Subject: Six-wheel rover kit for our classroom controller

We cut sheet wood into learning kits and sell them to schools through education dealers. The dealers want a wooden six-wheel rover kit that shows pupils how a Mars rover's rocker-bogie suspension works: all six wheels driven, the four corners steered, and a panning sonar head. We expect to sell 2,000 a year.

It must carry our controller, which is sold by itself: a 56 x 67 mm board, 1.6 mm thick, with three M2 holes, two of them 40 mm apart and the third midway, 38 mm ahead. The controller charges one 3.7 V lithium cell, and the rover runs from that cell. A charge should last a 40-minute lesson.

The built rover is stored in a 250 x 250 mm cubby, 170 mm high, whichever way its wheels point, and weighs at most 600 g with controller. It should stand with all six wheels down when a 20 mm stone lies under any one of them, and drive over that stone. It should climb a 15 degree ramp, cross a 2 m mat within 25 seconds and turn on the spot. Use is indoors and dry.

Pupils build it with screwdrivers and spanners, without soldering or wet glue. The kit ships flat: nothing loose thicker than 25 mm, no made piece longer than 160 mm. Schools want to reuse the steering drives with their building bricks (8 mm pitch, 4.8 mm holes). Some will add optical counting of wheel turns later, so please leave them something to count.

It will be tested as an electric toy to EN 62115, so the cell must sit behind a cover that needs a tool.

Parts for one kit, without controller, should cost us under 50 dollars. We can pay for three or four small tools, and we have nobody to paint or pre-assemble.

The designer's answer:

**1. What the stone, the ramp and the mat ask**

At the 600 g limit the rover weighs 5.9 N. The worst wheel load I take is half of that, 2.9 N, when the rover rocks onto two wheels. With a grip of 0.8, such a wheel can be pushed sideways by about 2.4 N.

- Ramp: 5.9 N x sin 15° x 0.021 m / 6 wheels = 5.3 mN m per wheel.
- Stone: the tyre should meet a 20 mm edge below its axle, so its radius must exceed 20 mm. I take 21. A larger wheel would need more torque for the same push.

**2. Flat board for nearly everything**

A moulded body would use up the tooling money, and it does not ship flat. Board fits the customer's trade. MDF is cheap and needs no finish indoors. Two thicknesses cover every board piece: 3 mm for body, arms and fork plates, 2 mm for links, ring plates and motor carriers.

Most tabs have 0.3 mm of play in their slots. Where board must grip, small nibs stand 0.1 mm into the opening and crush. Screws enter board edges through T-slots with trapped nuts, since a screw driven into an MDF edge splits it.

The three pieces that board cannot make are moulded: hub, tyre and motor saddle.

**3. Where the pivots go**

The axles stand at 83 mm ahead of the middle one and 79 mm behind it. The bogie pivots 36 mm behind the middle axle. With the mass centred near that axle, the front pair carries 36/119 = 30%, the middle pair 38% and the rear pair 32%.

A 20 mm stone under a middle wheel tips the bogie by asin(20/79) = 15° and the rocker the other way by 5°, so the bogie pivot turns 20° of its 34°. Under a front wheel, one rocker tips 10° against the other. The body takes half, so each rocker pivot turns 5° of its 20°.

The pivots are M3 screws with lock nuts left 0.1 mm free. Ball bearings would add cost for joints that only rock.

**4. Keeping the body level without gears**

The two rockers must swing opposite ways. Bevel gears inside the body would need more tools and take the room of the electronics. A bar on the deck does the same job in board. A 20.5 mm crank rises from each rocker, and a link runs back to a pin 37.1 mm from the bar's centre. At 20° of rocker the bar turns asin(20.5 x sin 20° / 37.1) = 11°.

The crank's pin lies crosswise and the bar's pin stands upright, so each link starts in a universal joint of two cheeks and two leaves.

If one side stands on its front wheel alone, and that wheel pulls with full grip at the floor, 64 mm below the pivot, its link carries (2.9 x 61 + 2.4 x 64) / 20.5 = 16 N.

**5. Steering over the tyre**

With the servo beside the tyre, its axis would be at least 9.5 + 8 = 17.5 mm from the tyre's centre. A 2.4 N drag there asks 42 N mm, close to the servo's 49 N mm stall. I put the servo above the wheel, its axis 1.5 mm from the tyre's centre. Twisting the contact then takes about 2.4 x (19/4 + 1.5) = 15 N mm. That is far below stall, but only 6% under the rated 16 and on an assumed grip. Torque and servo heating must be measured before release; a narrower tyre would lower both.

A brick-compatible servo meets the reuse request. Its ears are clamped between two plates that are keyed to the arm. Its cross axle fits a laser-cut cross hole, where a common servo's fine spline would not suit board. An M2 screw draws the fork plate onto the axle's shoulder.

The fork is two plates joined by three 20 mm standoffs. The lower plate is a ring round the tyre, so one standoff can stand outboard and the plate is held on both sides of the wheel.

**6. Wheels and motors**

Six N20 gearmotors of 150:1 turn at 52 rpm on the cell: 52/60 x π x 0.042 m = 0.11 m/s. Each is rated at 18 mN m and stalls at 74, which is 3.5 N at the tread.

A moulded saddle squeezes each motor against its plate with two M2 screws. The hub is pressed on the D shaft, and the tyre is stretched over the hub. Twelve fingers on the hub's inner end give an optical sensor something to count: 132 mm / 12 = 11 mm of travel each.

**7. Cell, boards and leads**

- The 1000 mAh cell lies in a box of three board frames and a lid on the floor. The floor is held by two screws.
- The controller stands on three 25 mm posts. The expansion board hangs under the deck, sockets downward.
- Three motors share one bridge to save cost. Stalled on a full cell they draw 3 x 0.36 x 4.2/6 = 0.76 A of its 1.8 A.
- With everything stalled, the cell gives about 7.9 A (6.1 A to the drives, 1.8 A to the controller). I choose a 15 A cell and a 10 A plug.
- Motor leads hang in slack loops, so that steering and suspension can move.

**How the pieces are made**

- Board pieces: laser-cut, edges left as cut.
- Hub and saddle: injection-moulded ABS with 1° of draft.
- Tyre: compression-moulded natural rubber, parted between its two rows of blocks.
- Expansion board: FR4 circuit board, supplied with its sockets soldered.
- Bought: servos, gearmotors, sonar, cell, standoffs, plugs and screws.

**How pupils build it**

1. Press the nuts into the sides. Build each side with its rocker, bogie and wheels while both ends of the pivot bolt can be reached.
2. At each corner, tighten the axle screw before the ring plate and wheel close it off.
3. Join the sides with the end walls, then screw on the deck with its expansion board.
4. Fit the bar and links, head servo, controller and head.
5. Plug in servos and controller through the open belly.
6. Box the cell, screw on the floor, then plug in motors and cell through its hatch.

For service, the hatch gives access to the motor and cell plugs. Once these are out, two screws release the floor with the cell.

**Check against the brief**

- Cubby: met. 226 x 217 mm at the worst steering angles, 146 mm high.
- Mass: met, 535 g estimated.
- Controller: met, on its three holes.
- Six wheels down on a 20 mm stone: met, 20° of 34° at the bogie.
- Driving over the stone: to be tested, since grip decides it.
- Ramp: met on torque, 5.3 of 18 mN m. Grip to be tested.
- Mat: met, 20 s of 25. A level mat asks less than the ramp's 5.3 mN m, and at that torque a nearly spent cell (3.5 V) still gives 52 x 3.5/3.7 x (1 - 5.3/70) = 45 rpm.
- Turn on the spot: met, with scrub. The front wheels would need atan(83/72.6) = 49° and get 45°, and the middle wheels run at the corners' speed on a smaller circle.
- One lesson per charge: to be tested. The cell allows a mean of 1.0 Ah / 0.67 h = 1.5 A.
- Flat pack: met. The thickest loose item is the 19 mm tyre, the longest made piece the 137 mm rocker.
- Hand tools, no solder or wet glue: met for the build, which uses screws, press fits, plugs and one self-adhesive pad. The leads must be ordered with their plugs crimped on.
- Brick reuse: met on the servo's studs and holes. Its axle's cross stands out only 2.8 mm, so its hold in a brick gear is to be tested.
- Turn counting: met, the sensor is left to the school.
- Tooling: met, three moulds.
- EN 62115: to be tested. The cell is behind screws.
- Cost: open. The parts must be priced for 2,000 kits a year against the 50 dollars before release. Bare MDF, the bar and the shared bridges serve it.

Trade-offs, and points still open:

- Play in each link's joints can add up to nearly 2 mm, which lets the body nod by about 5° in all on the 20.5 mm cranks.
- Motor leads hang in loops that come down to about 15 mm above the floor near the middle wheels and 18 mm near the front ones, and can snag on a 20 mm stone. The lower carriers and the front ring plates need clips that hold them higher, which aren't in the model yet.
- Wheel loads rest on the plain bearings of motors and servos. A 2.4 N side push at the floor puts 2.4 x 51 = 122 N mm on a servo's axle, so the makers' load limits must be obtained and compared before release.
- The ring plate's 5 mm rails are slim and should be loaded to failure in a test.
- There is no brake. Only gear friction holds the rover on a slope.

design.py (build123d, millimetres) builds the pieces and their assembly, and ends with product, the parts list, where each made piece names the folder of its shop programs. Its other words: bodies: what moves as one, the first standing still; joins: how the copies of a body hold; joints: a tree, each at 0 in the pose drawn; loops: pins that close a linkage; rolls: how it runs on the floor; cables: drawn only; order: each copy with the way it comes from, and how far; show: about six seconds of the product at work; along: threaded on before the wire is fixed; yearly: how many are made in a year; spec: the ratings, loads, sizes and flows of such a product; drives: what moves each axis. Part 1 of 2:

FILE: design.py
"""Wooden six-wheel rover kit: rocker-bogie suspension, six driven wheels, four steered corners, a panning sonar head.

Sizes are given with body, rockers and bogies all square: x to the rover's left, y to its rear, z up from the floor, y = 0 at the middle axle.
"""
import math
from collections import defaultdict

from build123d import *


# ---- Board stock, holes and fits
THICK, THIN = 3, 2  # MDF
M3_HOLE, M2_HOLE = 3.2, 2.2
SLOT_PLAY, NUT_PLAY = 0.3, 0.1  # a slot over its tab, and a pocket over its nut's height
NIB, NIB_R = 0.1, 0.6  # crush ribs in MDF stand this far into each side of what is pressed in
END_PLAY = 0.1  # along each pivot
WASHER_T = 0.5
SCREWS = {3: (5.6, 2.4), 2: (4, 1.6)}  # ISO 7045: head across, head high
NUTS = {3: (5.5, 2.4), 2: (4, 1.6)}  # ISO 4032: across flats, high
BOLT_HEADS = {3: 2}  # ISO 4017: head high

# ---- Wheel
TYRE_R, TYRE_W, TYRE_CROWN, TYRE_SHOULDER = 21, 19, 0.8, 2.5
TREAD_BLOCKS, GROOVE_W, GROOVE_DEEP = 20, (1.6, 3.4), (1.2, 3.6)  # a groove opens from the crown to the side wall
CROWN_GROOVE = 0.8  # between the two rows of blocks
TYRE_STRETCH = 0.35  # on the radius
HUB_R, HUB_WALL, HUB_FACE, HUB_BACK = 13, 1.6, 9, -9
FLANGE_R, FLANGE_T = 13.8, 2
FINGERS, FINGER_GAP, FINGER_ROOT = 12, 2.4, 1
BOSS_R, BOSS_END = 3, -1.5
HUB_EYE = 1.8  # the shaft stops on the step behind it
HUB_PLAY, HUB_RIB, HUB_RIB_R, HUB_RIB_L, HUB_RAMP = 0.04, 0.1, 0.25, 2, 1  # the bore slips on, and three slim crush ribs at its end grip the shaft
DRAFT, MOULD_R = 1, 0.5
AXLE_Z = TYRE_R

# ---- N20 gearmotor and its saddle (x outboard from the tyre's centre)
MOTOR_W, MOTOR_H, GEARBOX_L, CAN_L, CAP_L = 12, 10, 9, 15, 2.5
SHAFT_D, SHAFT_FLAT, SHAFT_L = 3, 2.5, 9.3  # N20 D shaft
MOTOR_X, TERMINAL_PITCH, TERMINAL_L, MOTOR_HOLES = -2.5, 7, 1.5, 9
SADDLE_X, SADDLE_L, SADDLE_W, SADDLE_H = -16.5, 10, 26, 11.5
SADDLE_SCREW, SADDLE_FLOOR = 9.2, 2
SADDLE_SLIT = 0.4  # left open to the plate, so that the screws squeeze the motor

# ---- Brick servo (z = 0 under its ears, shaft up); brick standard: 8 pitch, 4.8 holes, studs and cross axle
SERVO_L, SERVO_W, CASE_L = 40, 16, 24
BASE_H, EAR_H, TOP_H, NOSE_H, NOSE_D = 8, 9.6, 6.2, 3.2, 11.5
BRICK, STUD_D, STUD_H = 8, 4.8, 1.7
AXLE_OFF, AXLE_D, AXLE_ARM = 4, 4.8, 1.85
EAR_HOLE_Z, PANEL_DEEP, PANEL_PITCH, PANEL_W, SEAM = 5.6, 0.7, 7.3, 6.4, 0.3
AXLE_GAP = 0.4  # from the servo's nose to the axle's shoulder
AXLE_L = AXLE_GAP + THICK - 0.2  # ends inside its plate, so that the screw draws the plate onto the shoulder
AXLE_SCREW_L, AXLE_THREAD, AXLE_FLANGE_D = 8, 8.5, 7  # M2 washer-head screw
SERVO_H = EAR_H + TOP_H + NOSE_H

# ---- Steering fork
STANDOFF_L, STANDOFF_AF = 20, 5.5
RING_Z = AXLE_Z + MOTOR_H / 2
FORK_Z = RING_Z + THIN + STANDOFF_L
POST_OUT, POST_IN, POST_Y, POST_EDGE = 15, -24.5, 9, 4
RING_Y, RING_IN, WINDOW_X, WINDOW_Y = 27.5, -16, 11, 22.5
FORK_Y, FORK_WAIST, FORK_HIP = 7.5, -12.5, -20.5
SCRUB = 1.5  # the tyre stands this far outboard of its steering axis

# ---- Servo clamp (x outboard from the servo's middle)
EAR_TOP = FORK_Z + THICK + AXLE_GAP + SERVO_H
EAR_LOW = EAR_TOP - EAR_H
ARM_OFF, CLAMP_SCREWS, CLAMP_EDGE = -30, (22.5, -34.8), 3.8
CLAMP_Y, CLAMP_END_Y, CLAMP_BELLY = 11.5, 10.5, 34
ARM_TAB, ARM_TAB_Y = 4, 5

# ---- Body
BODY_X, BODY_Y, BODY_LOW, DECK_TOP = 32.5, 56, 45, 73
DECK_Z, INNER_X = DECK_TOP - THICK, BODY_X - THICK
WALL_Y, WALL_TAB_Z, WALL_TAB, WALL_TOP_X = 51.5, 56, 10, 14
SIDE_TAB, DECK_SCREW_Y, NUT_DEEP, SLOT_DEEP = 24, 43, 5, 9.6
KEYHOLE_Z, KEYHOLE_W, KEYHOLE_H, KEYHOLE_NECK = 58.5, 24, 11, 14
FLOOR_TOP = BODY_LOW + THICK
REST_Y, REST_W, EAR_Y, EAR_W, EAR_OUT = 42, 8, 12, 12, 2  # the floor lies in notches of the sides, on four rests and two screwed ears
HATCH_X, HATCH_Y = 25, (4, 46)  # opening under the sockets
PORT_W, PORT_Z = 42, (53, 66)  # cable port in the rear wall
DISC_D = 12

# ---- Rocker and bogie (y, z)
FRONT_Y, REAR_Y, MIDDLE_X = -83, 79, 85
ROCKER_PIVOT, BOGIE_PIVOT = (-22, 64), (36, 46)
CRANK_L, CRANK_W, CRANK_R, PIVOT_R = 20.5, 9, 6.4, 7.5
ARCH_OUT, ARCH_IN = ((17, 67), (41.5, 51)), ((29.5, 46), (10, 60), (-16, 60))
BOGIE_POST, BOGIE_KNEE, BOGIE_HEEL, BOGIE_TAB = 10, 26, (16, 32), 10
CARRIER_POST, CARRIER_Y = -31, 13.5
LOWER_CARRIER_IN, UPPER_CARRIER_IN = 6.5, 3.1  # how far they reach inboard of the bogie: the upper one passes the rocker by 1.5
ROCKER_X = BODY_X + THICK + END_PLAY + THICK / 2
BOGIE_X = ROCKER_X + 2 * THICK + END_PLAY
CRANK_PIN = (ROCKER_PIVOT[0], ROCKER_PIVOT[1] + CRANK_L)

# ---- Differential
BAR_Y, BAR_END_R = 44, 3.5
BAR_W, POST_NUT_L = 14, 6  # its middle, and the long nut of the post under it
POST_NUT_Z = DECK_TOP + THIN + WASHER_T
BAR_Z = POST_NUT_Z + POST_NUT_L + WASHER_T + END_PLAY
YOKE_L, LINK_W = 19, 7
LINK_L = BAR_Y - CRANK_PIN[0] - YOKE_L
LINK_EYE, LINK_FLOAT = 3.4, 0.5  # the rear eye is slack, so that the link can tilt
LINK_END_Z = BAR_Z - LINK_FLOAT - THIN / 2
CHEEK_X = THICK / 2 + END_PLAY + THIN / 2
LEAF_GAP = THIN + 0.3
CHEEK_TAIL, CHEEK_TAB_Y, CHEEK_TAB = 14, 11, 3  # keys the cheeks to the leaves
LEAF_W, LEAF_FROM = 11.4, 7.2

# ---- Head
HEAD_SERVO_Y = -36
LEAD_SLOT_AT, LEAD_SLOT = (20, -23.5), (11, 5)  # passes the head servo's 7.9 x 2.7 plug
FOOT_Z = DECK_TOP + SERVO_H + AXLE_GAP
FOOT_W, FOOT_FRONT, FOOT_BACK = 17, -10.5, 5.5
NECK_W, NECK_TAB, NECK_Y, NECK_R = 12.5, 9, -5.6, 8
HEAD_W, HEAD_H, HEAD_TOP, HEAD_R = 49, 26.5, 146, 5
EYE_Z, EYE_D, EYE_PITCH, EYE_L = 133.7, 16, 26, 12  # HC-SR04
SONAR_W, SONAR_H, CRYSTAL_UP, MESH_D, MESH_DEEP = 45, 20, 7, 12.8, 2.5
FACE_W, FACE_H, FACE_SLIT, FACE_BEVEL = 25, 19.4, 1.5, 1.5

# ---- Boards, cell and plugs
PCB_T, PIN_PITCH, PIN, PIN_L, CONTACT_GRIP = 1.6, 2.54, 0.64, 6, 0.04
# Keyed sockets: pitch, length beyond the ways, width, depth, and how far the plug stands out
PH, XH, VH, SL = (2, 1.9, 4.5, 6, 2), (2.5, 2.4, 5.75, 7, 2), (3.96, 1, 8.5, 9.5, 6), (2.54, 2.6, 5.2, 10, 7)  # JST PH, XH and VH; Molex SL
JST_SEAT, SOCKET_BACK = 1.5, 1.5  # the floor of a socket; from the pad row to the back of one that lies on its side
MAST_POSTS, MAST_POST_L, MAST_POST_D = ((-20, 24), (20, 24), (0, -14)), 25, 3.2
CONTROL_X, CONTROL_Y, CONTROL_Z = 28, (-25, 42), DECK_TOP + MAST_POST_L
STRIP_Y, STRIP_WAYS, LINK_WAYS = 32, 4, 7  # along the rear edge: the link's header, and a strip for spare ports on each side of it
STRIP_X = (LINK_WAYS / 2 + 1 + STRIP_WAYS / 2) * PIN_PITCH
CELL_SOCKET_AT, SONAR_SOCKET_AT = (9, 25), (10, -17)  # under the controller
DRIVER_X, DRIVER_Y, DRIVER_GAP = 26.5, (-20, 36), 5  # expansion board under the deck, its sockets downward
DRIVER_SCREWS = [(x, y) for x in (-22, 22) for y in (-6, 32)]
DRIVER_Z = DECK_Z - DRIVER_GAP
HEADER_BODY, PLUG_L, STRIP_DEEP, HEADER_PITCH = 4, 14, 10, 8.8
HEADER_Y = {-1: DRIVER_Y[0] + HEADER_BODY, 1: DRIVER_Y[1] - HEADER_BODY}  # pad rows at its front and rear edge
FRONT_ROW = [(k - 2.5) * HEADER_PITCH for k in range(6)]
SERVO_PORTS = {"front right": (FRONT_ROW[2], -1), "front left": (FRONT_ROW[3], -1), "head": (FRONT_ROW[4], -1), "rear right": (-13.5, 1), "rear left": (13.5, 1)}  # x, and the edge: front -1, rear 1
SPARE_PORTS = [(FRONT_ROW[k], -1) for k in (0, 1, 5)]
MOTOR_PORT_X, MOTOR_PORT_Y = 21, {"front": 9.5, "middle": 16.5, "rear": 23.5}
POWER_PORT_AT, FEED_PORT_AT, LINK_PORT_AT, POWER_PIN_HOLE = (0, 20), (10.5, 12), (-9.5, 12), 1.7
CELL, CELL_Y, CELL_ROOM = (50, 30, 8), -20.5, 0.5  # 803048 pouch with its protection board
FRAME_X, FRAME_RAIL, FRAMES = 29, 6, 3  # it lies in a shut box of three frames and a lid, on the floor
FRAME_Y, LID_Z = CELL[1] / 2 + CELL_ROOM + FRAME_RAIL, FLOOR_TOP + FRAMES * THICK
FRAME_SCREWS = [(x, CELL_Y + side * (FRAME_Y - FRAME_RAIL / 2)) for x in (-24, 24) for side in (-1, 1)]
CELL_LEAD_X, CELL_LEAD_W = 2, 7  # the notch for its three wires
PAD = (40, 20, 1.5)  # foam under the lid, squeezed by a third

BOGIE_LIFT = -22
STEER = {"front right": -2, "front left": -6, "rear right": -6, "rear left": 0}
PAN = -39
STONE_FOOT, STONE_BROW, STONE_WEAR = 0.38, 0.58, 0.36

LOW = (Align.CENTER, Align.CENTER, Align.MIN)
HIGH = (Align.CENTER, Align.CENTER, Align.MAX)


# ================================================================ sketches that several pieces share
def span(x0, x1, y0, y1, r=0):
    """A rectangle between its four edges."""
    with BuildSketch(mode=Mode.PRIVATE) as s:
        with Locations(((x0 + x1) / 2, (y0 + y1) / 2)):
            RectangleRounded(abs(x1 - x0), abs(y1 - y0), r) if r else Rectangle(abs(x1 - x0), abs(y1 - y0))
    return s.sketch


def corners(sketch, *spots):
    """The sketch's corners at these spots."""
    return [min(sketch.vertices(), key=lambda v: math.dist((v.X, v.Y), spot)) for spot in spots]


def both(*spots):
    """These spots, and their mirror images across the x axis."""
    return [(x, side * y) for x, y in spots for side in (-1, 1)]


def cross(nibs=False):
    """The section of a brick cross axle; as a hole, it has a nib on each flank."""
    with BuildSketch(mode=Mode.PRIVATE) as s:
        Rectangle(AXLE_D, AXLE_ARM)
        Rectangle(AXLE_ARM, AXLE_D)
        if nibs:
            with PolarLocations((AXLE_D + AXLE_ARM) / 4, 4), GridLocations(0, AXLE_ARM + 2 * (NIB_R - NIB), 1, 2):
                Circle(NIB_R, mode=Mode.SUBTRACT)
    return s.sketch


def nibbed_slot(length, width, nibs, play=SLOT_PLAY):
    """A slot that grips between its two ends."""
    with BuildSketch(mode=Mode.PRIVATE) as s:
        Rectangle(length, width + play)
        with GridLocations(length + 2 * (NIB_R - NIB), width / nibs, 2, nibs):
            Circle(NIB_R, mode=Mode.SUBTRACT)
    return s.sketch


def t_slot():
    """Room for an M3 screw, from an edge at y = 0 downward, and a pocket that grips its nut."""
    flats, high = NUTS[3]
    pocket = nibbed_slot(flats, high, 1, NUT_PLAY)
    with BuildSketch(mode=Mode.PRIVATE) as s:
        with Locations((0, -SLOT_DEEP / 2)):
            Rectangle(M3_HOLE, SLOT_DEEP)
        with Locations((0, -NUT_DEEP - (high + NUT_PLAY) / 2)):
            add(pocket)
    return s.sketch


def d_section(d, flat):
    """A D shaft, its flat toward +x."""
    with BuildSketch(mode=Mode.PRIVATE) as s:
        Circle(d / 2)
        with Locations((flat, 0)):
            Rectangle(d, d, mode=Mode.SUBTRACT)
    return s.sketch


def can_section():
    with BuildSketch(mode=Mode.PRIVATE) as s:
        Circle(MOTOR_W / 2)
        Rectangle(MOTOR_H, MOTOR_W + 1, mode=Mode.INTERSECT)
    return s.sketch


def arm_end(y):
    """The end of a rocker or bogie that lies between two clamp plates, with its four tabs."""
    with BuildSketch(mode=Mode.PRIVATE) as s:
        with Locations((y, EAR_LOW)):
            Rectangle(2 * CLAMP_END_Y, EAR_H, align=(Align.CENTER, Align.MIN))
        with Locations((y - ARM_TAB_Y, EAR_LOW - THICK), (y + ARM_TAB_Y, EAR_LOW - THICK)):
            Rectangle(ARM_TAB, THICK + EAR_H + THIN, align=(Align.CENTER, Align.MIN))
    return s.sketch


# ================================================================ laser-cut body
def make_deck():
    with BuildPart() as p:
        with BuildSketch():
            RectangleRounded(2 * BODY_X, 2 * BODY_Y, 1)
            with GridLocations(2 * BODY_X, 0, 2, 1):  # for the sides' tabs
                Rectangle(2 * THICK, SIDE_TAB + SLOT_PLAY, mode=Mode.SUBTRACT)
            with GridLocations(2 * BODY_X, 2 * DECK_SCREW_Y, 2, 2):
                SlotCenterToCenter(THICK, M3_HOLE, mode=Mode.SUBTRACT)
            with GridLocations(2 * WALL_TOP_X, 2 * WALL_Y, 2, 2):
                Rectangle(WALL_TAB + SLOT_PLAY, THICK + SLOT_PLAY, mode=Mode.SUBTRACT)
            window = nibbed_slot(CASE_L, SERVO_W, 4)
            with Locations((0, HEAD_SERVO_Y)):  # grips the servo's base
                add(window, mode=Mode.SUBTRACT)
            with Locations((0, BAR_Y), *DRIVER_SCREWS):
                Circle(M3_HOLE / 2, mode=Mode.SUBTRACT)
            with Locations(*MAST_POSTS):
                Circle(M2_HOLE / 2, mode=Mode.SUBTRACT)
            with Locations(LEAD_SLOT_AT):
                RectangleRounded(*LEAD_SLOT, 1, mode=Mode.SUBTRACT)
        extrude(amount=THICK)
    return p.part


def make_side():
    with BuildPart() as p:
        with BuildSketch() as s:
            add(span(-BODY_Y, BODY_Y, BODY_LOW, DECK_Z))
            fillet(corners(s, (-BODY_Y, BODY_LOW), (BODY_Y, BODY_LOW)), 1)
            add(span(-SIDE_TAB / 2, SIDE_TAB / 2, DECK_Z, DECK_TOP))
            slot = t_slot()
            with Locations((-DECK_SCREW_Y, DECK_Z), (DECK_SCREW_Y, DECK_Z)):
                add(slot, mode=Mode.SUBTRACT)
            with Locations((-WALL_Y, WALL_TAB_Z), (WALL_Y, WALL_TAB_Z)):
                Rectangle(THICK + SLOT_PLAY, WALL_TAB + SLOT_PLAY, mode=Mode.SUBTRACT)
            for y, wide in ((-REST_Y, REST_W), (EAR_Y, EAR_W), (REST_Y, REST_W)):  # for the floor
                with Locations((y, BODY_LOW)):
                    Rectangle(wide + SLOT_PLAY, 2 * THICK, mode=Mode.SUBTRACT)
            with Locations((EAR_Y, FLOOR_TOP)):
                add(slot, rotation=180, mode=Mode.SUBTRACT)
            with Locations(ROCKER_PIVOT):
                Circle(M3_HOLE / 2, mode=Mode.SUBTRACT)
        extrude(amount=THICK)
    return p.part


def wall_outline():
    with BuildSketch(mode=Mode.PRIVATE) as s:
        with Locations((0, BODY_LOW)):
            Rectangle(2 * INNER_X, DECK_Z - BODY_LOW, align=(Align.CENTER, Align.MIN))
        with Locations((0, WALL_TAB_Z)):
            Rectangle(2 * BODY_X, WALL_TAB)
        with Locations((-WALL_TOP_X, DECK_Z), (WALL_TOP_X, DECK_Z)):
            Rectangle(WALL_TAB, 2 * THICK)
    return s.sketch


def make_front_wall():
    with BuildPart() as p:
        with BuildSketch() as s:
            add(wall_outline())
            with Locations((0, KEYHOLE_Z)):
                SlotOverall(KEYHOLE_W, KEYHOLE_H, mode=Mode.SUBTRACT)
            add(span(-KEYHOLE_NECK / 2, KEYHOLE_NECK / 2, KEYHOLE_Z, DECK_TOP), mode=Mode.SUBTRACT)
            fillet(corners(s, *[(side * KEYHOLE_NECK / 2, KEYHOLE_Z + KEYHOLE_H / 2) for side in (-1, 1)]), 3)
        extrude(amount=THICK)
    return p.part


def make_rear_wall():
    with BuildPart() as p:
        with BuildSketch():
            add(wall_outline())
            add(span(-PORT_W / 2, PORT_W / 2, *PORT_Z, r=3), mode=Mode.SUBTRACT)
        extrude(amount=THICK)
    return p.part


def make_floor():
    with BuildPart() as p:
        with BuildSketch():
            Rectangle(2 * INNER_X - SLOT_PLAY, 2 * WALL_Y - THICK - 2 * SLOT_PLAY)
            with GridLocations(0, 2 * REST_Y, 1, 2):
                Rectangle(2 * BODY_X, REST_W)
            with Locations((0, EAR_Y)):
                RectangleRounded(2 * (BODY_X + EAR_OUT), EAR_W, 1.5)
                with GridLocations(2 * BODY_X - THICK, 0, 2, 1):
                    Circle(M3_HOLE / 2, mode=Mode.SUBTRACT)
            add(span(-HATCH_X, HATCH_X, *HATCH_Y, r=3), mode=Mode.SUBTRACT)
            with Locations(*FRAME_SCREWS):
                Circle(M2_HOLE / 2, mode=Mode.SUBTRACT)
        extrude(amount=THICK)
    return p.part


def cell_box_outline():
    with BuildSketch(mode=Mode.PRIVATE) as s:
        with Locations((0, CELL_Y)):
            RectangleRounded(2 * FRAME_X, 2 * FRAME_Y, 2)
        with Locations(*FRAME_SCREWS):
            Circle(M2_HOLE / 2, mode=Mode.SUBTRACT)
    return s.sketch


def make_cell_frame():
    with BuildPart() as p:
        with BuildSketch():
            add(cell_box_outline())
            with Locations((0, CELL_Y)):
                RectangleRounded(CELL[0] + 2 * CELL_ROOM, CELL[1] + 2 * CELL_ROOM, CELL_ROOM, mode=Mode.SUBTRACT)
            with Locations((CELL_LEAD_X, CELL_Y + FRAME_Y)):
                Rectangle(CELL_LEAD_W, 3 * FRAME_RAIL, mode=Mode.SUBTRACT)
        extrude(amount=THICK)
    return p.part


def make_cell_lid():
    with BuildPart() as p:
        with BuildSketch():
            add(cell_box_outline())
        extrude(amount=THIN)
    return p.part


def disc(thickness):
    with BuildPart() as p:
        with BuildSketch():
            Circle(DISC_D / 2)
            Circle(M3_HOLE / 2, mode=Mode.SUBTRACT)
        extrude(amount=thickness)
    return p.part


def make_thick_disc():
    return disc(THICK)


def make_thin_disc():
    return disc(THIN)


# ================================================================ laser-cut suspension
def make_rocker():
    y, z = ROCKER_PIVOT
    root, under = FRONT_Y + CLAMP_END_Y, EAR_LOW - THICK
    with BuildPart() as p:
        with BuildSketch():
            with BuildLine():
                Polyline(ARCH_IN[-1], (y, under), (root + SLOT_PLAY, under), (root + SLOT_PLAY, EAR_LOW), (root, EAR_LOW), (root, EAR_TOP), (y + CRANK_W / 2, EAR_TOP))
                ThreePointArc((y + CRANK_W / 2, EAR_TOP), *ARCH_OUT)
                Line(ARCH_OUT[-1], ARCH_IN[0])
                ThreePointArc(*ARCH_IN)
            make_face()
            add(arm_end(FRONT_Y))
            add(span(y - CRANK_W / 2, y + CRANK_W / 2, z, CRANK_PIN[1]))
            with Locations(CRANK_PIN):
                Circle(CRANK_R)
            with Locations(ROCKER_PIVOT, BOGIE_PIVOT):
                Circle(PIVOT_R)
            with Locations(ROCKER_PIVOT, BOGIE_PIVOT, CRANK_PIN):
                Circle(M3_HOLE / 2, mode=Mode.SUBTRACT)
        extrude(amount=THICK, dir=(0, 0, 1))
    return p.part


def make_bogie():
    root, foot = REAR_Y - CLAMP_END_Y, RING_Z + THIN
    with BuildPart() as p:
        with BuildSketch():
            Polygon((-BOGIE_POST, FORK_Z), (-BOGIE_POST, foot), (BOGIE_POST + 2, foot), BOGIE_HEEL, (root - SLOT_PLAY, EAR_LOW - THICK - 1), (root - SLOT_PLAY, EAR_LOW),
                    (root, EAR_LOW), (root, EAR_TOP), (BOGIE_KNEE, FORK_Z), align=None)
            add(arm_end(REAR_Y))
            add(span(-BOGIE_TAB / 2, BOGIE_TAB / 2, RING_Z, FORK_Z + THIN))
            with Locations(BOGIE_PIVOT):
                Circle(DISC_D / 2)
                Circle(M3_HOLE / 2, mode=Mode.SUBTRACT)
        extrude(amount=THICK)
    return p.part


def make_bar():
    with BuildPart() as p:
        with BuildSketch():
            Polygon((-ROCKER_X, -BAR_END_R), (0, -BAR_W / 2), (ROCKER_X, -BAR_END_R), (ROCKER_X, BAR_END_R), (0, BAR_W / 2), (-ROCKER_X, BAR_END_R), align=None)
            with GridLocations(2 * ROCKER_X, 0, 2, 1):
                Circle(BAR_END_R)
            with GridLocations(ROCKER_X, 0, 3, 1):
                Circle(M3_HOLE / 2, mode=Mode.SUBTRACT)
        extrude(amount=THICK)
    return p.part


def make_link():
    with BuildPart() as p:
        with BuildSketch():
            with Locations((0, LINK_L / 2)):
                SlotCenterToCenter(LINK_L, LINK_W, rotation=90)
            Circle(M3_HOLE / 2, mode=Mode.SUBTRACT)
            with Locations((0, LINK_L)):
                Circle(LINK_EYE / 2, mode=Mode.SUBTRACT)
        extrude(amount=THIN)
    return p.part


def make_cheek():
    with BuildPart() as p:
        with BuildSketch():
            Circle(CRANK_R)
            add(span(0, CHEEK_TAIL, -LEAF_GAP / 2, LEAF_GAP / 2))
            with Locations((CHEEK_TAB_Y, 0)):
                Rectangle(CHEEK_TAB, LEAF_GAP + 2 * THIN)
            Circle(M3_HOLE / 2, mode=Mode.SUBTRACT)
        extrude(amount=THIN)
    return p.part


def make_leaf():
    with BuildPart() as p:
        with BuildSketch():
            add(span(-LEAF_W / 2, LEAF_W / 2, LEAF_FROM, YOKE_L))
            with Locations((0, YOKE_L)):
                Circle(LEAF_W / 2)
                Circle(M3_HOLE / 2, mode=Mode.SUBTRACT)
            with Locations((-CHEEK_X, CHEEK_TAB_Y), (CHEEK_X, CHEEK_TAB_Y)):
                Rectangle(THIN + SLOT_PLAY, CHEEK_TAB + SLOT_PLAY, mode=Mode.SUBTRACT)
        extrude(amount=THIN)
    return p.part


# ================================================================ laser-cut corners and carriers
def clamp_plate(thickness, studs):
    outer, inner = CLAMP_SCREWS[0] + CLAMP_EDGE, CLAMP_SCREWS[1] - CLAMP_EDGE
    with BuildPart() as p:
        with BuildSketch() as s:
            add(span(inner, outer, -CLAMP_END_Y, CLAMP_END_Y))
            fillet(corners(s, *both((outer, CLAMP_END_Y))), 8)
            fillet(corners(s, *both((inner, CLAMP_END_Y))), 5)
            RectangleRounded(CLAMP_BELLY, 2 * CLAMP_Y, 2)
            Rectangle(CASE_L + SLOT_PLAY, SERVO_W + SLOT_PLAY, mode=Mode.SUBTRACT)
            if studs:  # room for the servo's studs
                RectangleRounded(4 * BRICK + STUD_D + 2 * SLOT_PLAY, BRICK + STUD_D + 2 * SLOT_PLAY, STUD_D / 2, mode=Mode.SUBTRACT)
            with Locations(*both((ARM_OFF, ARM_TAB_Y))):
                Rectangle(THICK + SLOT_PLAY, ARM_TAB + SLOT_PLAY, mode=Mode.SUBTRACT)
            with Locations(*[(x, 0) for x in CLAMP_SCREWS]):
                Circle(M3_HOLE / 2, mode=Mode.SUBTRACT)
        extrude(amount=thickness)
    return p.part


def make_lower_clamp():
    return clamp_plate(THICK, studs=True)


def make_upper_clamp():
    return clamp_plate(THIN, studs=False)


FORK_POSTS = [(POST_OUT, 0), *both((POST_IN, POST_Y))]
CARRIER_POSTS = both((CARRIER_POST, POST_Y))
SADDLE_SCREWS = both((SADDLE_X, SADDLE_SCREW))


def make_fork_plate():
    outer, inner, wide = POST_OUT + POST_EDGE, POST_IN - POST_EDGE, POST_Y + POST_EDGE
    with BuildPart() as p:
        with BuildSketch() as s:
            half = [(outer, FORK_Y), (FORK_WAIST, FORK_Y), (FORK_HIP, wide), (inner, wide)]
            Polygon(*half, *[(x, -y) for x, y in reversed(half)], align=None)
            fillet(corners(s, *both((outer, FORK_Y), (inner, wide), (FORK_HIP, wide))), POST_EDGE)
            fillet(corners(s, *both((FORK_WAIST, FORK_Y))), 10)
            with Locations(*FORK_POSTS):
                Circle(M3_HOLE / 2, mode=Mode.SUBTRACT)
            hole = cross(nibs=True)
            with Locations((-SCRUB, 0)):  # brick cross axle, pressed and screwed
                add(hole, mode=Mode.SUBTRACT)
        extrude(amount=THICK)
    return p.part


def make_ring_plate():
    outer, inner, wide = POST_OUT + POST_EDGE, POST_IN - POST_EDGE, POST_Y + POST_EDGE
    with BuildPart() as p:
        with BuildSketch() as s:
            add(span(RING_IN, outer, -RING_Y, RING_Y, r=6))
            add(span(inner, 0, -wide, wide, r=4))
            fillet(corners(s, *both((RING_IN, wide))), 6)
            RectangleRounded(2 * WINDOW_X, 2 * WINDOW_Y, 2, mode=Mode.SUBTRACT)
            with Locations(*FORK_POSTS):
                Circle(M3_HOLE / 2, mode=Mode.SUBTRACT)
            with Locations(*SADDLE_SCREWS):
                Circle(M2_HOLE / 2, mode=Mode.SUBTRACT)
        extrude(amount=THIN)
    return p.part


def carrier_plate(inboard, outer, saddle):
    slot = BOGIE_X - MIDDLE_X
    with BuildPart() as p:
        with BuildSketch():
            add(span(slot - inboard, outer, -CARRIER_Y, CARRIER_Y, r=3))
            with Locations((slot, 0)):
                Rectangle(THICK + SLOT_PLAY, BOGIE_TAB + SLOT_PLAY, mode=Mode.SUBTRACT)
            with Locations(*CARRIER_POSTS):
                Circle(M3_HOLE / 2, mode=Mode.SUBTRACT)
            if saddle:
                with Locations(*SADDLE_SCREWS):
                    Circle(M2_HOLE / 2, mode=Mode.SUBTRACT)
        extrude(amount=THIN)
    return p.part


def make_lower_carrier():
    return carrier_plate(LOWER_CARRIER_IN, -WINDOW_X, saddle=True)


def make_upper_carrier():
    return carrier_plate(UPPER_CARRIER_IN, CARRIER_POST + POST_EDGE, saddle=False)


# ================================================================ laser-cut head
def neck_slot():
    """Cut to the neck's tab without play, with nibs on its ends and on its long faces"""
    with BuildSketch(mode=Mode.PRIVATE) as s:
        add(nibbed_slot(NECK_TAB, THICK, 2))
        add(nibbed_slot(THICK, NECK_TAB, 4), rotation=90, mode=Mode.INTERSECT)
    return s.sketch


def make_head_foot():
    with BuildPart() as p:
        with BuildSketch():
            add(span(-FOOT_W / 2, FOOT_W / 2, FOOT_FRONT, FOOT_BACK, r=2))
            add(cross(nibs=True), mode=Mode.SUBTRACT)  # brick cross axle, pressed and screwed
            slot = neck_slot()
            with Locations((0, NECK_Y)):
                add(slot, mode=Mode.SUBTRACT)
        extrude(amount=THICK)
    return p.part


def make_head():
    chin = HEAD_TOP - HEAD_H
    with BuildPart() as p:
        with BuildSketch() as s:
            add(span(-HEAD_W / 2, HEAD_W / 2, chin, HEAD_TOP, r=HEAD_R))
            add(span(-NECK_W / 2, NECK_W / 2, FOOT_Z + THICK, chin))
            fillet(corners(s, (-NECK_W / 2, chin), (NECK_W / 2, chin)), NECK_R)
            add(span(-NECK_TAB / 2, NECK_TAB / 2, FOOT_Z, FOOT_Z + THICK))
            with Locations((0, EYE_Z)):
                half = [(FACE_W / 2 - FACE_BEVEL, FACE_H / 2), (FACE_W / 2, FACE_H / 2 - FACE_BEVEL)]
                half += [(x, -y) for x, y in reversed(half)]
                Polygon(*reversed(half), *[(-x, y) for x, y in half], mode=Mode.SUBTRACT)
                with GridLocations(EYE_PITCH, 0, 2, 1):
                    Circle(EYE_D / 2 - NIB, mode=Mode.SUBTRACT)
            add(span(-FACE_SLIT / 2, FACE_SLIT / 2, EYE_Z, HEAD_TOP), mode=Mode.SUBTRACT)  # lets the two halves spring round the sensor
            fillet(corners(s, (-FACE_SLIT / 2, HEAD_TOP), (FACE_SLIT / 2, HEAD_TOP)), 1.5)
        extrude(amount=THICK)
    return p.part


# ================================================================ moulded pieces
def lean(depth):
    return depth * math.tan(math.radians(DRAFT))


def make_hub():
    seat = HUB_FACE - FLANGE_T
    with BuildPart() as p:
        with BuildSketch(Plane.XZ) as s:
            rim, boss = lean(seat - HUB_BACK), lean(seat - BOSS_END)
            Polygon((0, HUB_FACE), (0, BOSS_END), (BOSS_R - boss, BOSS_END), (BOSS_R, seat), (HUB_R - HUB_WALL, seat), (HUB_R - HUB_WALL + rim, HUB_BACK), (HUB_R - rim, HUB_BACK),
                    (HUB_R, seat), (FLANGE_R, seat), (FLANGE_R, HUB_FACE - 0.4), (FLANGE_R - 0.4, HUB_FACE), align=None)
            fillet(corners(s, (BOSS_R, seat), (HUB_R - HUB_WALL, seat)), MOULD_R)
        revolve(axis=Axis.Z)
        for k in range(FINGERS):  # gaps between the encoder fingers
            with BuildSketch(Plane.YZ.rotated((0, 0, 360 * k / FINGERS)).offset(HUB_R - 2 * HUB_WALL)) as s:
                half = FINGER_GAP / 2 + lean(FINGER_ROOT - HUB_BACK)
                Polygon((-half, HUB_BACK), (half, HUB_BACK), (FINGER_GAP / 2, FINGER_ROOT), (-FINGER_GAP / 2, FINGER_ROOT), align=None)
                fillet(s.vertices().group_by(Axis.Y)[-1], MOULD_R)
            extrude(amount=3 * HUB_WALL, mode=Mode.SUBTRACT)
        with BuildSketch(Plane.XY.offset(BOSS_END)):  # N20 D shaft
            add(d_section(SHAFT_D + HUB_PLAY, SHAFT_FLAT + HUB_PLAY / 2))
        extrude(amount=MOTOR_X + SHAFT_L - BOSS_END, mode=Mode.SUBTRACT)
        with Locations((0, 0, MOTOR_X + SHAFT_L - HUB_RIB_L)):  # the ribs press it onto the flat; a ramp leads it onto each
            with PolarLocations(SHAFT_D / 2 + HUB_RIB_R - HUB_RIB, 3, start_angle=90, angular_range=270):
                Cylinder(HUB_RIB_R, HUB_RIB_L, align=LOW)
                Cone(HUB_RIB_R - HUB_RIB - HUB_PLAY, HUB_RIB_R, HUB_RAMP, align=HIGH)
        Hole(HUB_EYE / 2)
        with Locations((0, 0, BOSS_END)):  # lead-in
            Cone(SHAFT_D / 2 + 0.4, SHAFT_D / 2 - 0.6, 1, align=LOW, mode=Mode.SUBTRACT)
    return p.part


def tread_groove(side):
    """One flank runs straight across, and the other sweeps away toward the side wall."""
    with BuildPart(mode=Mode.PRIVATE) as p:
        for z, wide, deep in zip((0, side * TYRE_W / 2), GROOVE_W, GROOVE_DEEP):
            with BuildSketch(Plane.XY.offset(z)):
                add(span(TYRE_R - deep, TYRE_R + 1, -GROOVE_W[0] / 2, wide - GROOVE_W[0] / 2))
        loft(ruled=True)
    return p.part


def make_tyre():
    half, bore, seat = TYRE_W / 2, HUB_R - TYRE_STRETCH, HUB_FACE - FLANGE_T
    with BuildPart() as p:
        with BuildSketch(Plane.XZ) as s:
            edge = TYRE_R - TYRE_CROWN
            with BuildLine():
                ThreePointArc((edge, -half), (TYRE_R, 0), (edge, half))
                Polyline((edge, half), (FLANGE_R + 0.4, half), (FLANGE_R, seat), (bore, seat), (bore - lean(seat - HUB_BACK), HUB_BACK), (bore + 0.5, -half), (edge, -half))
            make_face()
            fillet(corners(s, *both((edge, half))), TYRE_SHOULDER)
            with Locations((TYRE_R, 0)):
                Circle(CROWN_GROOVE / 2, mode=Mode.SUBTRACT)
        revolve(axis=Axis.Z)
        for side in (-1, 1):  # two rows of blocks, half a pitch apart
            groove = tread_groove(side)
            with PolarLocations(0, TREAD_BLOCKS, start_angle=side * 90 / TREAD_BLOCKS):
                add(groove, mode=Mode.SUBTRACT)
    return p.part


def saddle_channel(length):
    """The room for the motor's can, along x, open upward."""
    axis = SADDLE_SLIT - MOTOR_H / 2
    with BuildPart(mode=Mode.PRIVATE) as p:
        with BuildSketch(Plane.YZ.offset(-length / 2)):
            wide = MOTOR_W / 2 + 0.05
            with Locations((0, axis)):
                Circle(wide)
            add(span(-MOTOR_W, MOTOR_W, axis - MOTOR_H / 2, axis), mode=Mode.INTERSECT)
            Polygon((-wide, axis), (wide, axis), (wide + lean(-axis), 0), (-wide - lean(-axis), 0), align=None)
        extrude(amount=length)
    return p.part


def make_saddle():
    with BuildPart() as p:
        with BuildSketch():
            RectangleRounded(SADDLE_L, SADDLE_W, 1)
        extrude(amount=-SADDLE_H, taper=DRAFT)
        add(saddle_channel(SADDLE_L + 2), mode=Mode.SUBTRACT)
        with BuildSketch(Plane.XY.offset(-SADDLE_FLOOR)):  # pockets that key the M2 nuts
            with Locations(*both((0, SADDLE_SCREW))):
                RectangleRounded(SADDLE_L - 3, NUTS[2][0] + 0.1, 0.5)
        extrude(amount=-SADDLE_H, taper=-DRAFT, mode=Mode.SUBTRACT)
        fillet(p.edges().filter_by_position(Axis.Z, -SADDLE_FLOOR - 0.01, -SADDLE_FLOOR + 0.01), MOULD_R / 2)
        with Locations(*both((0, SADDLE_SCREW))):
            Hole(M2_HOLE / 2)
    return p.part


# ================================================================ circuit boards
def make_controller():
    with BuildPart() as p:
        with BuildSketch() as s:
            add(span(-CONTROL_X, CONTROL_X, *CONTROL_Y))
            fillet(s.vertices().group_by(Axis.Y)[0], 8)
            fillet(s.vertices().group_by(Axis.Y)[-1], 3)
            with Locations(*MAST_POSTS):
                Circle(M2_HOLE / 2, mode=Mode.SUBTRACT)
        extrude(amount=PCB_T)
    return p.part


def make_expansion_board():
    with BuildPart() as p:
        with BuildSketch():
            add(span(-DRIVER_X, DRIVER_X, *DRIVER_Y, r=3))
            with Locations(*DRIVER_SCREWS):
                Circle(M3_HOLE / 2, mode=Mode.SUBTRACT)
            with Locations(POWER_PORT_AT), GridLocations(VH[0], 0, 3, 1):  # JST VH
                Circle(POWER_PIN_HOLE / 2, mode=Mode.SUBTRACT)
        extrude(amount=PCB_T)
    return p.part


# ================================================================ bought units
def make_servo():
    top, holes = EAR_H + TOP_H, [(side * 2 * BRICK, EAR_HOLE_Z) for side in (-1, 1)]
    with BuildPart() as p:
        with Locations((0, 0, -BASE_H)):
            Box(CASE_L, SERVO_W, BASE_H + top, align=LOW)
        Box(SERVO_L, SERVO_W, EAR_H, align=LOW)
        with Locations((AXLE_OFF, 0, top)):
            Cylinder(NOSE_D / 2, NOSE_H, align=LOW)
        with Locations((AXLE_OFF - 6, 0, top)):
            Cylinder(2.5, NOSE_H, align=LOW)
        with Locations((0, 0, EAR_H)), GridLocations(4 * BRICK, BRICK, 2, 2):
            Cylinder(STUD_D / 2, STUD_H, align=LOW)
            Cylinder(1.6, STUD_H, align=LOW, mode=Mode.SUBTRACT)
        with GridLocations(SERVO_L, 0, 2, 1):  # each ear is split
            Box(BRICK, 1.2, EAR_H, align=LOW, mode=Mode.SUBTRACT)
        for side in (-1, 1):
            face = Plane.XZ.offset(side * SERVO_W / 2)
            with BuildSketch(face):  # panels between the ribs
                for z0, z1 in ((1 - BASE_H, EAR_H - 0.5), (EAR_H + 0.5, top - 1)):
                    with Locations((0, (z0 + z1) / 2)), GridLocations(PANEL_PITCH, 0, 3, 1):
                        Rectangle(PANEL_W, z1 - z0)
                with Locations(*holes):
                    Circle(3.1)
            extrude(amount=-side * PANEL_DEEP, mode=Mode.SUBTRACT)
        with BuildSketch(Plane.XZ):
            with Locations(*holes):
                Circle(STUD_D / 2)
        extrude(amount=SERVO_W, both=True, mode=Mode.SUBTRACT)
        with BuildSketch():  # the seam between case and base
            Rectangle(CASE_L, SERVO_W)
            Rectangle(CASE_L - 2 * SEAM, SERVO_W - 2 * (PANEL_DEEP + SEAM), mode=Mode.SUBTRACT)
        extrude(amount=-SEAM, mode=Mode.SUBTRACT)
        with BuildSketch(Plane.XY.offset(-BASE_H)):  # the underside of a brick
            Rectangle(CASE_L - 3, SERVO_W - 3)
            with GridLocations(BRICK, 0, 2, 1):
                Circle(3.2, mode=Mode.SUBTRACT)
                Circle(STUD_D / 2)
        extrude(amount=STUD_H, mode=Mode.SUBTRACT)
        with Locations((AXLE_OFF, 0, SERVO_H)):
            Cylinder(3.05, 6, align=HIGH, mode=Mode.SUBTRACT)
    return p.part


def make_servo_axle():
    with BuildPart() as p:
        with Locations((0, 0, AXLE_GAP)):
            Cylinder(3, 5.9 + AXLE_GAP, align=HIGH)
        with BuildSketch():
            add(cross())
        extrude(amount=AXLE_L)
        with BuildSketch(Plane.XY.offset(AXLE_L)):  # lead-in
            Rectangle(AXLE_D + 1, AXLE_D + 1)
            Circle(AXLE_D / 2 - 0.4, mode=Mode.SUBTRACT)
        extrude(amount=-0.3, mode=Mode.SUBTRACT)
        with Locations((0, 0, AXLE_L)):  # M2
            Cylinder(1, AXLE_THREAD, align=HIGH, mode=Mode.SUBTRACT)
    return p.part


def make_axle_screw():
    with BuildPart() as p:
        add(screw(2, AXLE_SCREW_L))
        Cylinder(AXLE_FLANGE_D / 2, WASHER_T, align=LOW)
    return p.part


def make_motor():
    with BuildPart() as p:
        with BuildSketch(Plane.XY.offset(-GEARBOX_L)):
            add(can_section())
        extrude(amount=-CAN_L)
        with Locations((0, 0, 0), (0, 0, -5), (0, 0, 1 - GEARBOX_L)):  # gearbox plates
            Box(MOTOR_H, MOTOR_W, 1, align=HIGH)
        with Locations((3.4, 4.4), (-3.4, -4.4)):  # pillars
            Cylinder(1.2, GEARBOX_L, align=HIGH)
        with Locations((0, 0, -1), (1.2, -2.6, -3), (-1.2, 2.6, -6)):  # spur gears
            Cylinder(3.2, 2, align=HIGH)
        with GridLocations(0, MOTOR_HOLES, 1, 2):  # M1.6, unused
            Cylinder(0.8, 1, align=HIGH, mode=Mode.SUBTRACT)
        Cylinder(1.95, 0.6, align=LOW)
        with Locations((0, 0, 0.6)):
            Cylinder(SHAFT_D / 2 + 0.02, 3.1, align=HIGH, mode=Mode.SUBTRACT)
    return p.part


def make_motor_cap():
    with BuildPart() as p:
        with BuildSketch():
            add(can_section())
        extrude(amount=-CAP_L)
        with Locations((0, 0, -CAP_L)):
            Cylinder(2.5, 1, align=HIGH)
            with GridLocations(0, TERMINAL_PITCH, 1, 2):
                Box(1.5, 0.4, TERMINAL_L, align=HIGH)
    return p.part


def make_motor_shaft():
    with BuildPart() as p:
        with Locations((0, 0, -2.45)):
            Cylinder(SHAFT_D / 2, 3.3, align=LOW)
        with BuildSketch():
            add(d_section(SHAFT_D, SHAFT_FLAT))
        extrude(amount=SHAFT_L)
    return p.part


def make_sonar():
    """Its board stands behind z = 0, and the four pins point down behind the board."""
    with BuildPart() as p:
        Box(SONAR_W, SONAR_H, PCB_T, align=HIGH)
        with GridLocations(SONAR_W - 4, SONAR_H - 3.5, 2, 2):
            Hole(0.9)
        with Locations((0, 2, -PCB_T)), GridLocations(14, 0, 3, 1):  # chips
            Box(9, 4, 1.5, align=HIGH)
        with Locations((0, PIN_PITCH / 2 - SONAR_H / 2, -PCB_T)):
            Box(4 * PIN_PITCH, PIN_PITCH, PIN_PITCH, align=HIGH)
        with Locations((0, PIN_PITCH / 2 - SONAR_H / 2)), GridLocations(PIN_PITCH, 0, 4, 1):  # solder joints
            Cone(0.9, 0.3, 1, align=LOW)
        with Locations((0, -SONAR_H / 2 - PIN_L / 2, -PCB_T - PIN_PITCH / 2)), GridLocations(PIN_PITCH, 0, 4, 1):
            Box(PIN, PIN_L, PIN)
    return p.part


def make_crystal():
    """HC-49S can."""
    with BuildPart() as p:
        with BuildSketch():
            SlotOverall(11, 4.6)
        extrude(amount=0.5)
        with BuildSketch():
            SlotOverall(10.2, 3.8)
        extrude(amount=3.5)
        fillet(p.edges().group_by(Axis.Z)[-1], 0.4)
    return p.part


def make_transducer():
    with BuildPart() as p:
        Cylinder(EYE_D / 2, EYE_L, align=LOW)
        chamfer(p.edges().group_by(Axis.Z)[-1], 0.4)
        with Locations((0, 0, EYE_L)):
            Cylinder(MESH_D / 2, MESH_DEEP, align=HIGH, mode=Mode.SUBTRACT)
    return p.part


def make_mesh():
    """The dark gauze in a transducer's mouth, on its rim."""
    with BuildPart() as p:
        Cylinder(MESH_D / 2, MESH_DEEP - 0.5, align=LOW)
        Cylinder(MESH_D / 2 - 0.5, MESH_DEEP - 0.8, align=LOW, mode=Mode.SUBTRACT)
        with BuildSketch():
            with GridLocations(1.6, 1.6, 7, 7):
                Rectangle(0.9, 0.9)
            Circle(MESH_D / 2 - 0.8, mode=Mode.INTERSECT)
        extrude(amount=MESH_DEEP, mode=Mode.SUBTRACT)
    return p.part


def make_cell():
    with BuildPart() as p:
        Box(*CELL, align=LOW)
        fillet(p.edges().filter_by(Axis.X), 1.5)
    return p.part


def make_cell_pad():
    with BuildPart() as p:
        Box(*PAD, align=LOW)
    return p.part


def make_stone():
    with BuildPart() as p:
        for x, y, across, high in STONE_LOBES:
            with BuildSketch(Plane.XZ.shift_origin((x, 0, 0)).offset(-y)) as s:
                Polygon((0, 0), (STONE_FOOT * across, 0), (STONE_BROW * across, high), (0, high), align=None)
                fillet(s.vertices().filter_by(lambda v: v.X > 0), STONE_WEAR * high)
            revolve(axis=Axis((x, y, 0), (0, 0, 1)))
    return p.part


# ---- Plugs and sockets: z = 0 on the board, the origin in the middle of the pad row
def pin_header(ways):
    """Right-angle header at 2.54 pitch; its pins point along +y."""
    with BuildPart() as p:
        with Locations((0, HEADER_BODY - PIN_PITCH / 2)):
            Box(ways * PIN_PITCH, PIN_PITCH, PIN_PITCH, align=LOW)
        with GridLocations(PIN_PITCH, 0, ways, 1):
            Box(PIN, PIN, PIN_PITCH / 2, align=LOW)
            with Locations((0, -PIN / 2, PIN_PITCH / 2)):
                Box(PIN, HEADER_BODY + PIN_L + PIN / 2, PIN, align=(Align.CENTER, Align.MIN, Align.CENTER))
    return p.part


def pin_plug(ways):
    """Its mouth is at y = 0, and its wires leave along +y."""
    with BuildPart() as p:
        Box(ways * PIN_PITCH, PLUG_L, PIN_PITCH, align=(Align.CENTER, Align.MIN, Align.CENTER))
        chamfer(p.edges().filter_by(Axis.Y).group_by(Axis.Z)[-1], 0.6)  # marks its way round
        with GridLocations(PIN_PITCH, 0, ways, 1):
            Box(PIN - CONTACT_GRIP, 2 * PIN_L + 1, PIN - CONTACT_GRIP, mode=Mode.SUBTRACT)
    return p.part


def make_socket_strip():
    with BuildPart() as p:
        with Locations((0, 1.5)):
            Box(STRIP_WAYS * PIN_PITCH + 0.5, STRIP_DEEP - 1.5, PIN_PITCH, align=(Align.CENTER, Align.MIN, Align.MIN))
        with GridLocations(PIN_PITCH, 0, STRIP_WAYS, 1):
            Box(PIN, PIN, PIN_PITCH / 2, align=LOW)
            with Locations((0, 0.68, PIN_PITCH / 2)):
                Box(PIN, 2, PIN)
            with Locations((0, STRIP_DEEP, PIN_PITCH / 2)):
                Box(PIN - CONTACT_GRIP, 2 * PIN_L + 1, PIN - CONTACT_GRIP, mode=Mode.SUBTRACT)
    return p.part


def jst_socket(ways, series):
    """Top entry, with the keyway in its -y wall."""
    pitch, ends, wide, high, _ = series
    with BuildPart() as p:
        Box(ways * pitch + ends, wide, high, align=LOW)
        with Locations((0, 0, JST_SEAT)):
            Box(ways * pitch + ends - 1, wide - 1, high, align=LOW, mode=Mode.SUBTRACT)
            with Locations((0, -wide / 2)):
                Box(1.2, 2, high, align=LOW, mode=Mode.SUBTRACT)
    return p.part


def laid(series):
    """Lays a socket on its side: mouth along +y, keyway up."""
    return Pos(0, SOCKET_BACK, series[2] / 2) * Rot(-90, 0, 0)


def side_socket(ways, series):
    pitch, _, wide, *_ = series
    shroud = jst_socket(ways, series)
    with BuildPart() as p:
        with Locations(laid(series)):
            add(shroud)
        with GridLocations(pitch, 0, ways, 1):  # bent legs
            Box(PIN, PIN, wide / 2, align=LOW)
            with Locations((0, -PIN / 2, wide / 2)):
                Box(PIN, SOCKET_BACK + PIN, PIN, align=(Align.CENTER, Align.MIN, Align.CENTER))
    return p.part


def jst_plug(ways, series):
    pitch, ends, wide, high, proud = series
    length = high - JST_SEAT + proud
    with BuildPart() as p:
        Box(ways * pitch + ends - 1 + CONTACT_GRIP, wide - 1 + CONTACT_GRIP, length, align=LOW)
        with Locations((0, 0.5 - wide / 2)):
            Box(1, 1, length, align=LOW)
        with Locations((0, 0, length)):
            Box(ways * pitch + ends, wide, 1, align=HIGH)
    return p.part

# ---- Fasteners
def screw(d, length):
    """ISO 7045 pan head."""
    across, high = SCREWS[d]
    with BuildPart() as p:
        Cylinder(across / 2, high, align=LOW)
        fillet(p.edges().group_by(Axis.Z)[-1], 0.55 * high)
        Cylinder(d / 2, length, align=HIGH)
        chamfer(p.edges().group_by(Axis.Z)[0], 0.12 * d)
        with Locations((0, 0, high)), PolarLocations(0, 2, angular_range=180):
            Box(0.5 * across, 0.2 * d, 0.55 * high, align=HIGH, mode=Mode.SUBTRACT)
    return p.part


def bolt(d, length):
    """ISO 4017 hexagon head."""
    with BuildPart() as p:
        with BuildSketch():
            RegularPolygon(NUTS[d][0] / 2, 6, major_radius=False)
        extrude(amount=BOLT_HEADS[d])
        Cylinder(d / 2, length, align=HIGH)
        chamfer(p.edges().group_by(Axis.Z)[0], 0.12 * d)
    return p.part


def nut(d, lock=False):
    """ISO 4032, or ISO 10511 with its nylon collar."""
    flats, high = NUTS[d]
    with BuildPart() as p:
        with BuildSketch():
            RegularPolygon(flats / 2, 6, major_radius=False)
        extrude(amount=high)
        if lock:
            Cylinder(2.6, 4, align=LOW)
            fillet(p.edges().group_by(Axis.Z)[-1], 0.6)
        Hole(d / 2)
    return p.part


def sleeve(outside, bore, length):
    with BuildPart() as p:
        Cylinder(outside / 2, length, align=LOW)
        Hole(bore / 2)
    return p.part


def standoff(length):
    with BuildPart() as p:
        with BuildSketch():
            RegularPolygon(STANDOFF_AF / 2, 6, major_radius=False)
        extrude(amount=length)
        Hole(1.5)
    return p.part


SIDES = {"right": -1, "left": 1}
CORNER_X = {"front": ROCKER_X - ARM_OFF + AXLE_OFF, "rear": BOGIE_X - ARM_OFF + AXLE_OFF}
WHEEL_AT = {"front": (CORNER_X["front"] + SCRUB, FRONT_Y), "middle": (MIDDLE_X, 0), "rear": (CORNER_X["rear"] + SCRUB, REAR_Y)}
HEAD_AXIS = (AXLE_OFF, HEAD_SERVO_Y, FOOT_Z)
X, Y, Z = Vector(1, 0, 0), Vector(0, 1, 0), Vector(0, 0, 1)


def turn(at, x=0, y=0, z=0):
    return Pos(*at) * Rot(x, y, z) * Pos(*at).inverse()


def spot(place, *at):
    return (place * Pos(*at)).position


def solve(f, low, high):
    """Where f changes its sign."""
    rising = f(high) > 0
    for _ in range(20):
        middle = (low + high) / 2
        low, high = (low, middle) if (f(middle) > 0) == rising else (middle, high)
    return (low + high) / 2


def linkage(s, bar):
    """The angles of rocker, yoke and link on side s, at this angle of the bar."""
    aside, end_y = s * ROCKER_X * (math.cos(math.radians(bar)) - 1), BAR_Y + s * ROCKER_X * math.sin(math.radians(bar))
    reach = lambda a: (end_y - ROCKER_PIVOT[0] + CRANK_L * math.sin(math.radians(a)), LINK_END_Z - ROCKER_PIVOT[1] - CRANK_L * math.cos(math.radians(a)))
    rocker = solve(lambda a: math.hypot(math.hypot(*reach(a)) - YOKE_L, aside) - LINK_L, -45, 45)
    return rocker, math.degrees(math.atan2(*reach(rocker)[::-1])) - rocker, -math.degrees(math.asin(aside / LINK_L))


def poses(height, pitch, roll, bar, left_bogie):
    """The place of each body."""
    body = Pos(0, 0, height) * turn((0, *ROCKER_PIVOT), x=pitch, y=roll)
    at = {"body": body, "bar": body * turn((0, BAR_Y, 0), z=bar), "head": body * turn(HEAD_AXIS, z=PAN)}
    for side, s in SIDES.items():
        rocker, yoke, link = linkage(s, bar)
        at[f"{side} rocker"] = arm = body * turn((0, *ROCKER_PIVOT), x=rocker)
        at[f"{side} yoke"] = arm * turn((0, *CRANK_PIN), x=yoke)
        at[f"{side} link"] = at[f"{side} yoke"] * turn((s * ROCKER_X, CRANK_PIN[0] + YOKE_L, 0), z=link)
        at[f"{side} bogie"] = at[f"middle {side} wheel"] = bogie = arm * turn((0, *BOGIE_PIVOT), x=left_bogie if s > 0 else BOGIE_LIFT)
        for end, on in (("front", arm), ("rear", bogie)):
            at[f"{end} {side} fork"] = at[f"{end} {side} wheel"] = on * turn((s * CORNER_X[end], WHEEL_AT[end][1], 0), z=STEER[f"{end} {side}"])
    return at


def hub_centre(at, end, side):
    return spot(at[f"{end} {side} wheel"], SIDES[side] * WHEEL_AT[end][0], WHEEL_AT[end][1], AXLE_Z)


def settle():
    height = pitch = roll = bar = bogie = 0
    for _ in range(30):
        at = poses(height, pitch, roll, bar, bogie)
        fr, rr, fl, ml, rl = (hub_centre(at, *name.split()).Z - TYRE_R for name in ("front right", "rear right", "front left", "middle left", "rear left"))
        height -= (fr + rr + fl + rl) / 4
        pitch += (fr + fl - rr - rl) / 6
        roll += (fl + rl - fr - rr) / 6
        bar += (rl - fl + fr - rr) / 12
        bogie += (ml - (fl + rl) / 2) / 2
    return height, pitch, roll, bar, bogie


STANCE = settle()
POSE = poses(*STANCE)
STONE_AT = hub_centre(POSE, "middle", "right")
STONE_H = STONE_AT.Z - TYRE_R
STONE_LOBES = ((-3, -4, 29, STONE_H), (19, 2, 25, STONE_H - 3))  # x, y, across, high

# ================================================================ copies, joins and the order of assembly
PLACES, BODIES, JOINS, COPY = defaultdict(list), defaultdict(list), [], {}
UPRIGHT = Plane.YZ.location  # a flat piece stood lengthwise
ACROSS = Plane.XZ.location  # a flat piece stood crosswise, its face forward
OVER = Rot(180, 0, 0)
OUTWARD = Rot(0, 90, 0)


def put(piece, body, place, key=None):
    """Adds a copy at its place on the level rover, and gives its name; COPY keeps it under its key."""
    PLACES[piece].append(POSE[body] * place)
    name = f"{piece}-{len(PLACES[piece])}"
    BODIES[body].append(name)
    if key:
        COPY[key] = name
    return name


def way(body, direction):
    return list(spot(POSE[body], *direction) - POSE[body].position)


def step(copies, body, direction, travel):
    return {"put": [copies] if isinstance(copies, str) else copies, "from": way(body, direction), "travel": travel}


def group(name, steps, body, direction, travel):
    return [{"group": name, "steps": steps}, step("@" + name, body, direction, travel)]


def facing(s):
    """Turns what is drawn for the left side to side s."""
    return Rot(0, 0, 90 - 90 * s)


def pivot(body, s, x, at, length, nut_x, washer=True, kind="Screw"):
    """A pivot screw from x along s, and the washer and lock nut that close it at nut_x."""
    along = lambda k, sign: Pos(k, *at) * Rot(0, 90 * sign, 0)
    steps = [step(put(f"{kind} M3x{length}", body, along(x, -s)), body, -s * X, length + 2)]
    if washer:
        steps.append(step(put("Washer", body, along(nut_x, s)), body, s * X, 10))
    return steps + [step(put("Lock nut", body, along(nut_x + s * WASHER_T * washer, s)), body, s * X, 10)]


def wheel_drive(name, body, at, plate):
    """Wheel, gearmotor and saddle, screwed under a plate."""
    wheel, axle = f"{name} wheel", at * Pos(0, 0, AXLE_Z) * OUTWARD
    out = spot(at, *X) - at.position
    motor = put("Motor", body, axle * Pos(0, 0, MOTOR_X), f"{name} motor")
    cap = put("Motor cap", body, axle * Pos(0, 0, MOTOR_X - GEARBOX_L - CAN_L))
    shaft = put("Motor shaft", wheel, axle * Pos(0, 0, MOTOR_X), f"{name} shaft")
    hub, tyre = put("Hub", wheel, axle), put("Tyre", wheel, axle, f"{name} tyre")
    saddle = put("Saddle", body, at * Pos(SADDLE_X, 0, RING_Z - SADDLE_SLIT))
    nuts = [put("Nut M2", body, at * Pos(x, y, RING_Z - SADDLE_SLIT - SADDLE_FLOOR) * OVER) for x, y in SADDLE_SCREWS]
    screws = [put("Screw M2x8", body, at * Pos(x, y, RING_Z + THIN)) for x, y in SADDLE_SCREWS]
    JOINS.extend([[hub, shaft, "press"], [tyre, hub, "press"]])  # the tyre is stretched on
    drive = [{"put": [hub]}, step(tyre, body, -out, 20), step([motor, cap, shaft], body, -out, 20)]
    return [{"put": [plate]}, *group(f"{name} drive", drive, body, -Z, 30), step(saddle, body, -Z, 15), step(nuts, body, -Z, 12), step(screws, body, Z, 10)]


def standoffs(body, at, spots):
    """Standoffs on a motor plate, and their screws from below."""
    return ([put("Standoff", body, at * Pos(x, y, RING_Z + THIN)) for x, y in spots],
            step([put("Screw M3x10", body, at * Pos(x, y, RING_Z) * OVER) for x, y in spots], body, -Z, 10))


def corner(end, side, arm):
    """A steering servo clamped to the end of an arm, and the fork on its axle. The wheel goes in last, when the axle's screw is tight."""
    name, s, (x, y) = f"{end} {side}", SIDES[side], WHEEL_AT[end]
    fork, at = f"{name} fork", Pos(s * x, y, 0) * facing(s)
    clamp = at * Pos(-SCRUB - AXLE_OFF, 0, 0)
    servo = put("Servo", arm, clamp * Pos(0, 0, EAR_TOP) * OVER, f"{name} servo")
    axle = put("Servo axle", fork, clamp * Pos(AXLE_OFF, 0, EAR_TOP - SERVO_H) * OVER, f"{name} axle")
    plate, (posts, screws) = put("Fork plate", fork, at * Pos(0, 0, FORK_Z)), standoffs(fork, at, FORK_POSTS)
    crown = [{"put": [plate]}, step(posts, fork, -Z, 10), step([put("Screw M3x10", fork, at * Pos(u, v, FORK_Z + THICK)) for u, v in FORK_POSTS], fork, Z, 10)]
    JOINS.append([plate, axle, "press"])
    return [step(put("Lower clamp", arm, clamp * Pos(0, 0, EAR_LOW - THICK)), arm, -Z, 10),
            step([servo, axle], arm, Z, 25),
            step(put("Upper clamp", arm, clamp * Pos(0, 0, EAR_TOP)), arm, Z, 12),
            step([put("Screw M3x25", arm, clamp * Pos(u, 0, EAR_LOW - THICK) * OVER) for u in CLAMP_SCREWS], arm, -Z, 27),
            step([put("Nut M3", arm, clamp * Pos(u, 0, EAR_TOP + THIN) * Rot(0, 0, 30)) for u in CLAMP_SCREWS], arm, Z, 12),
            *group(fork, crown, arm, -Z, 10),
            step(put("Axle screw", fork, at * Pos(-SCRUB, 0, FORK_Z) * OVER), fork, -Z, 10),
            *group(f"{name} ring", wheel_drive(name, fork, at, put("Ring plate", fork, at * Pos(0, 0, RING_Z))), fork, -Z, 20), screws]


def suspension(side):
    """Rocker and bogie of one side with their three wheels."""
    s, rocker, bogie = SIDES[side], f"{side} rocker", f"{side} bogie"
    at = Pos(s * MIDDLE_X, 0, 0) * facing(s)
    posts, screws = standoffs(bogie, at, CARRIER_POSTS)
    carrier = [*wheel_drive(f"middle {side}", bogie, at, put("Lower carrier", bogie, at * Pos(0, 0, RING_Z))), step(posts, bogie, Z, 25), screws]
    rear = [{"put": [put("Bogie", bogie, Pos(s * BOGIE_X - THICK / 2, 0, 0) * UPRIGHT)]},
            *group(f"{side} carrier", carrier, bogie, -Z, 10),
            step(put("Upper carrier", bogie, at * Pos(0, 0, FORK_Z)), bogie, Z, 10),
            step([put("Screw M3x10", bogie, at * Pos(x, y, FORK_Z + THIN)) for x, y in CARRIER_POSTS], bogie, Z, 10),
            *corner("rear", side, bogie)]
    pin = pivot(rocker, s, s * (ROCKER_X - THICK / 2), BOGIE_PIVOT, 16, s * (BOGIE_X + THICK / 2 + END_PLAY))
    return [{"put": [put("Rocker", rocker, Pos(s * ROCKER_X - THICK / 2, 0, 0) * UPRIGHT)]},
            *corner("front", side, rocker), pin[0],
            step(put("Thick disc", rocker, Pos(s * (ROCKER_X + THICK / 2), *BOGIE_PIVOT) * Rot(0, 90 * s, 0)), rocker, s * X, 15),
            *group(bogie, rear, rocker, s * X, 20), *pin[1:]]
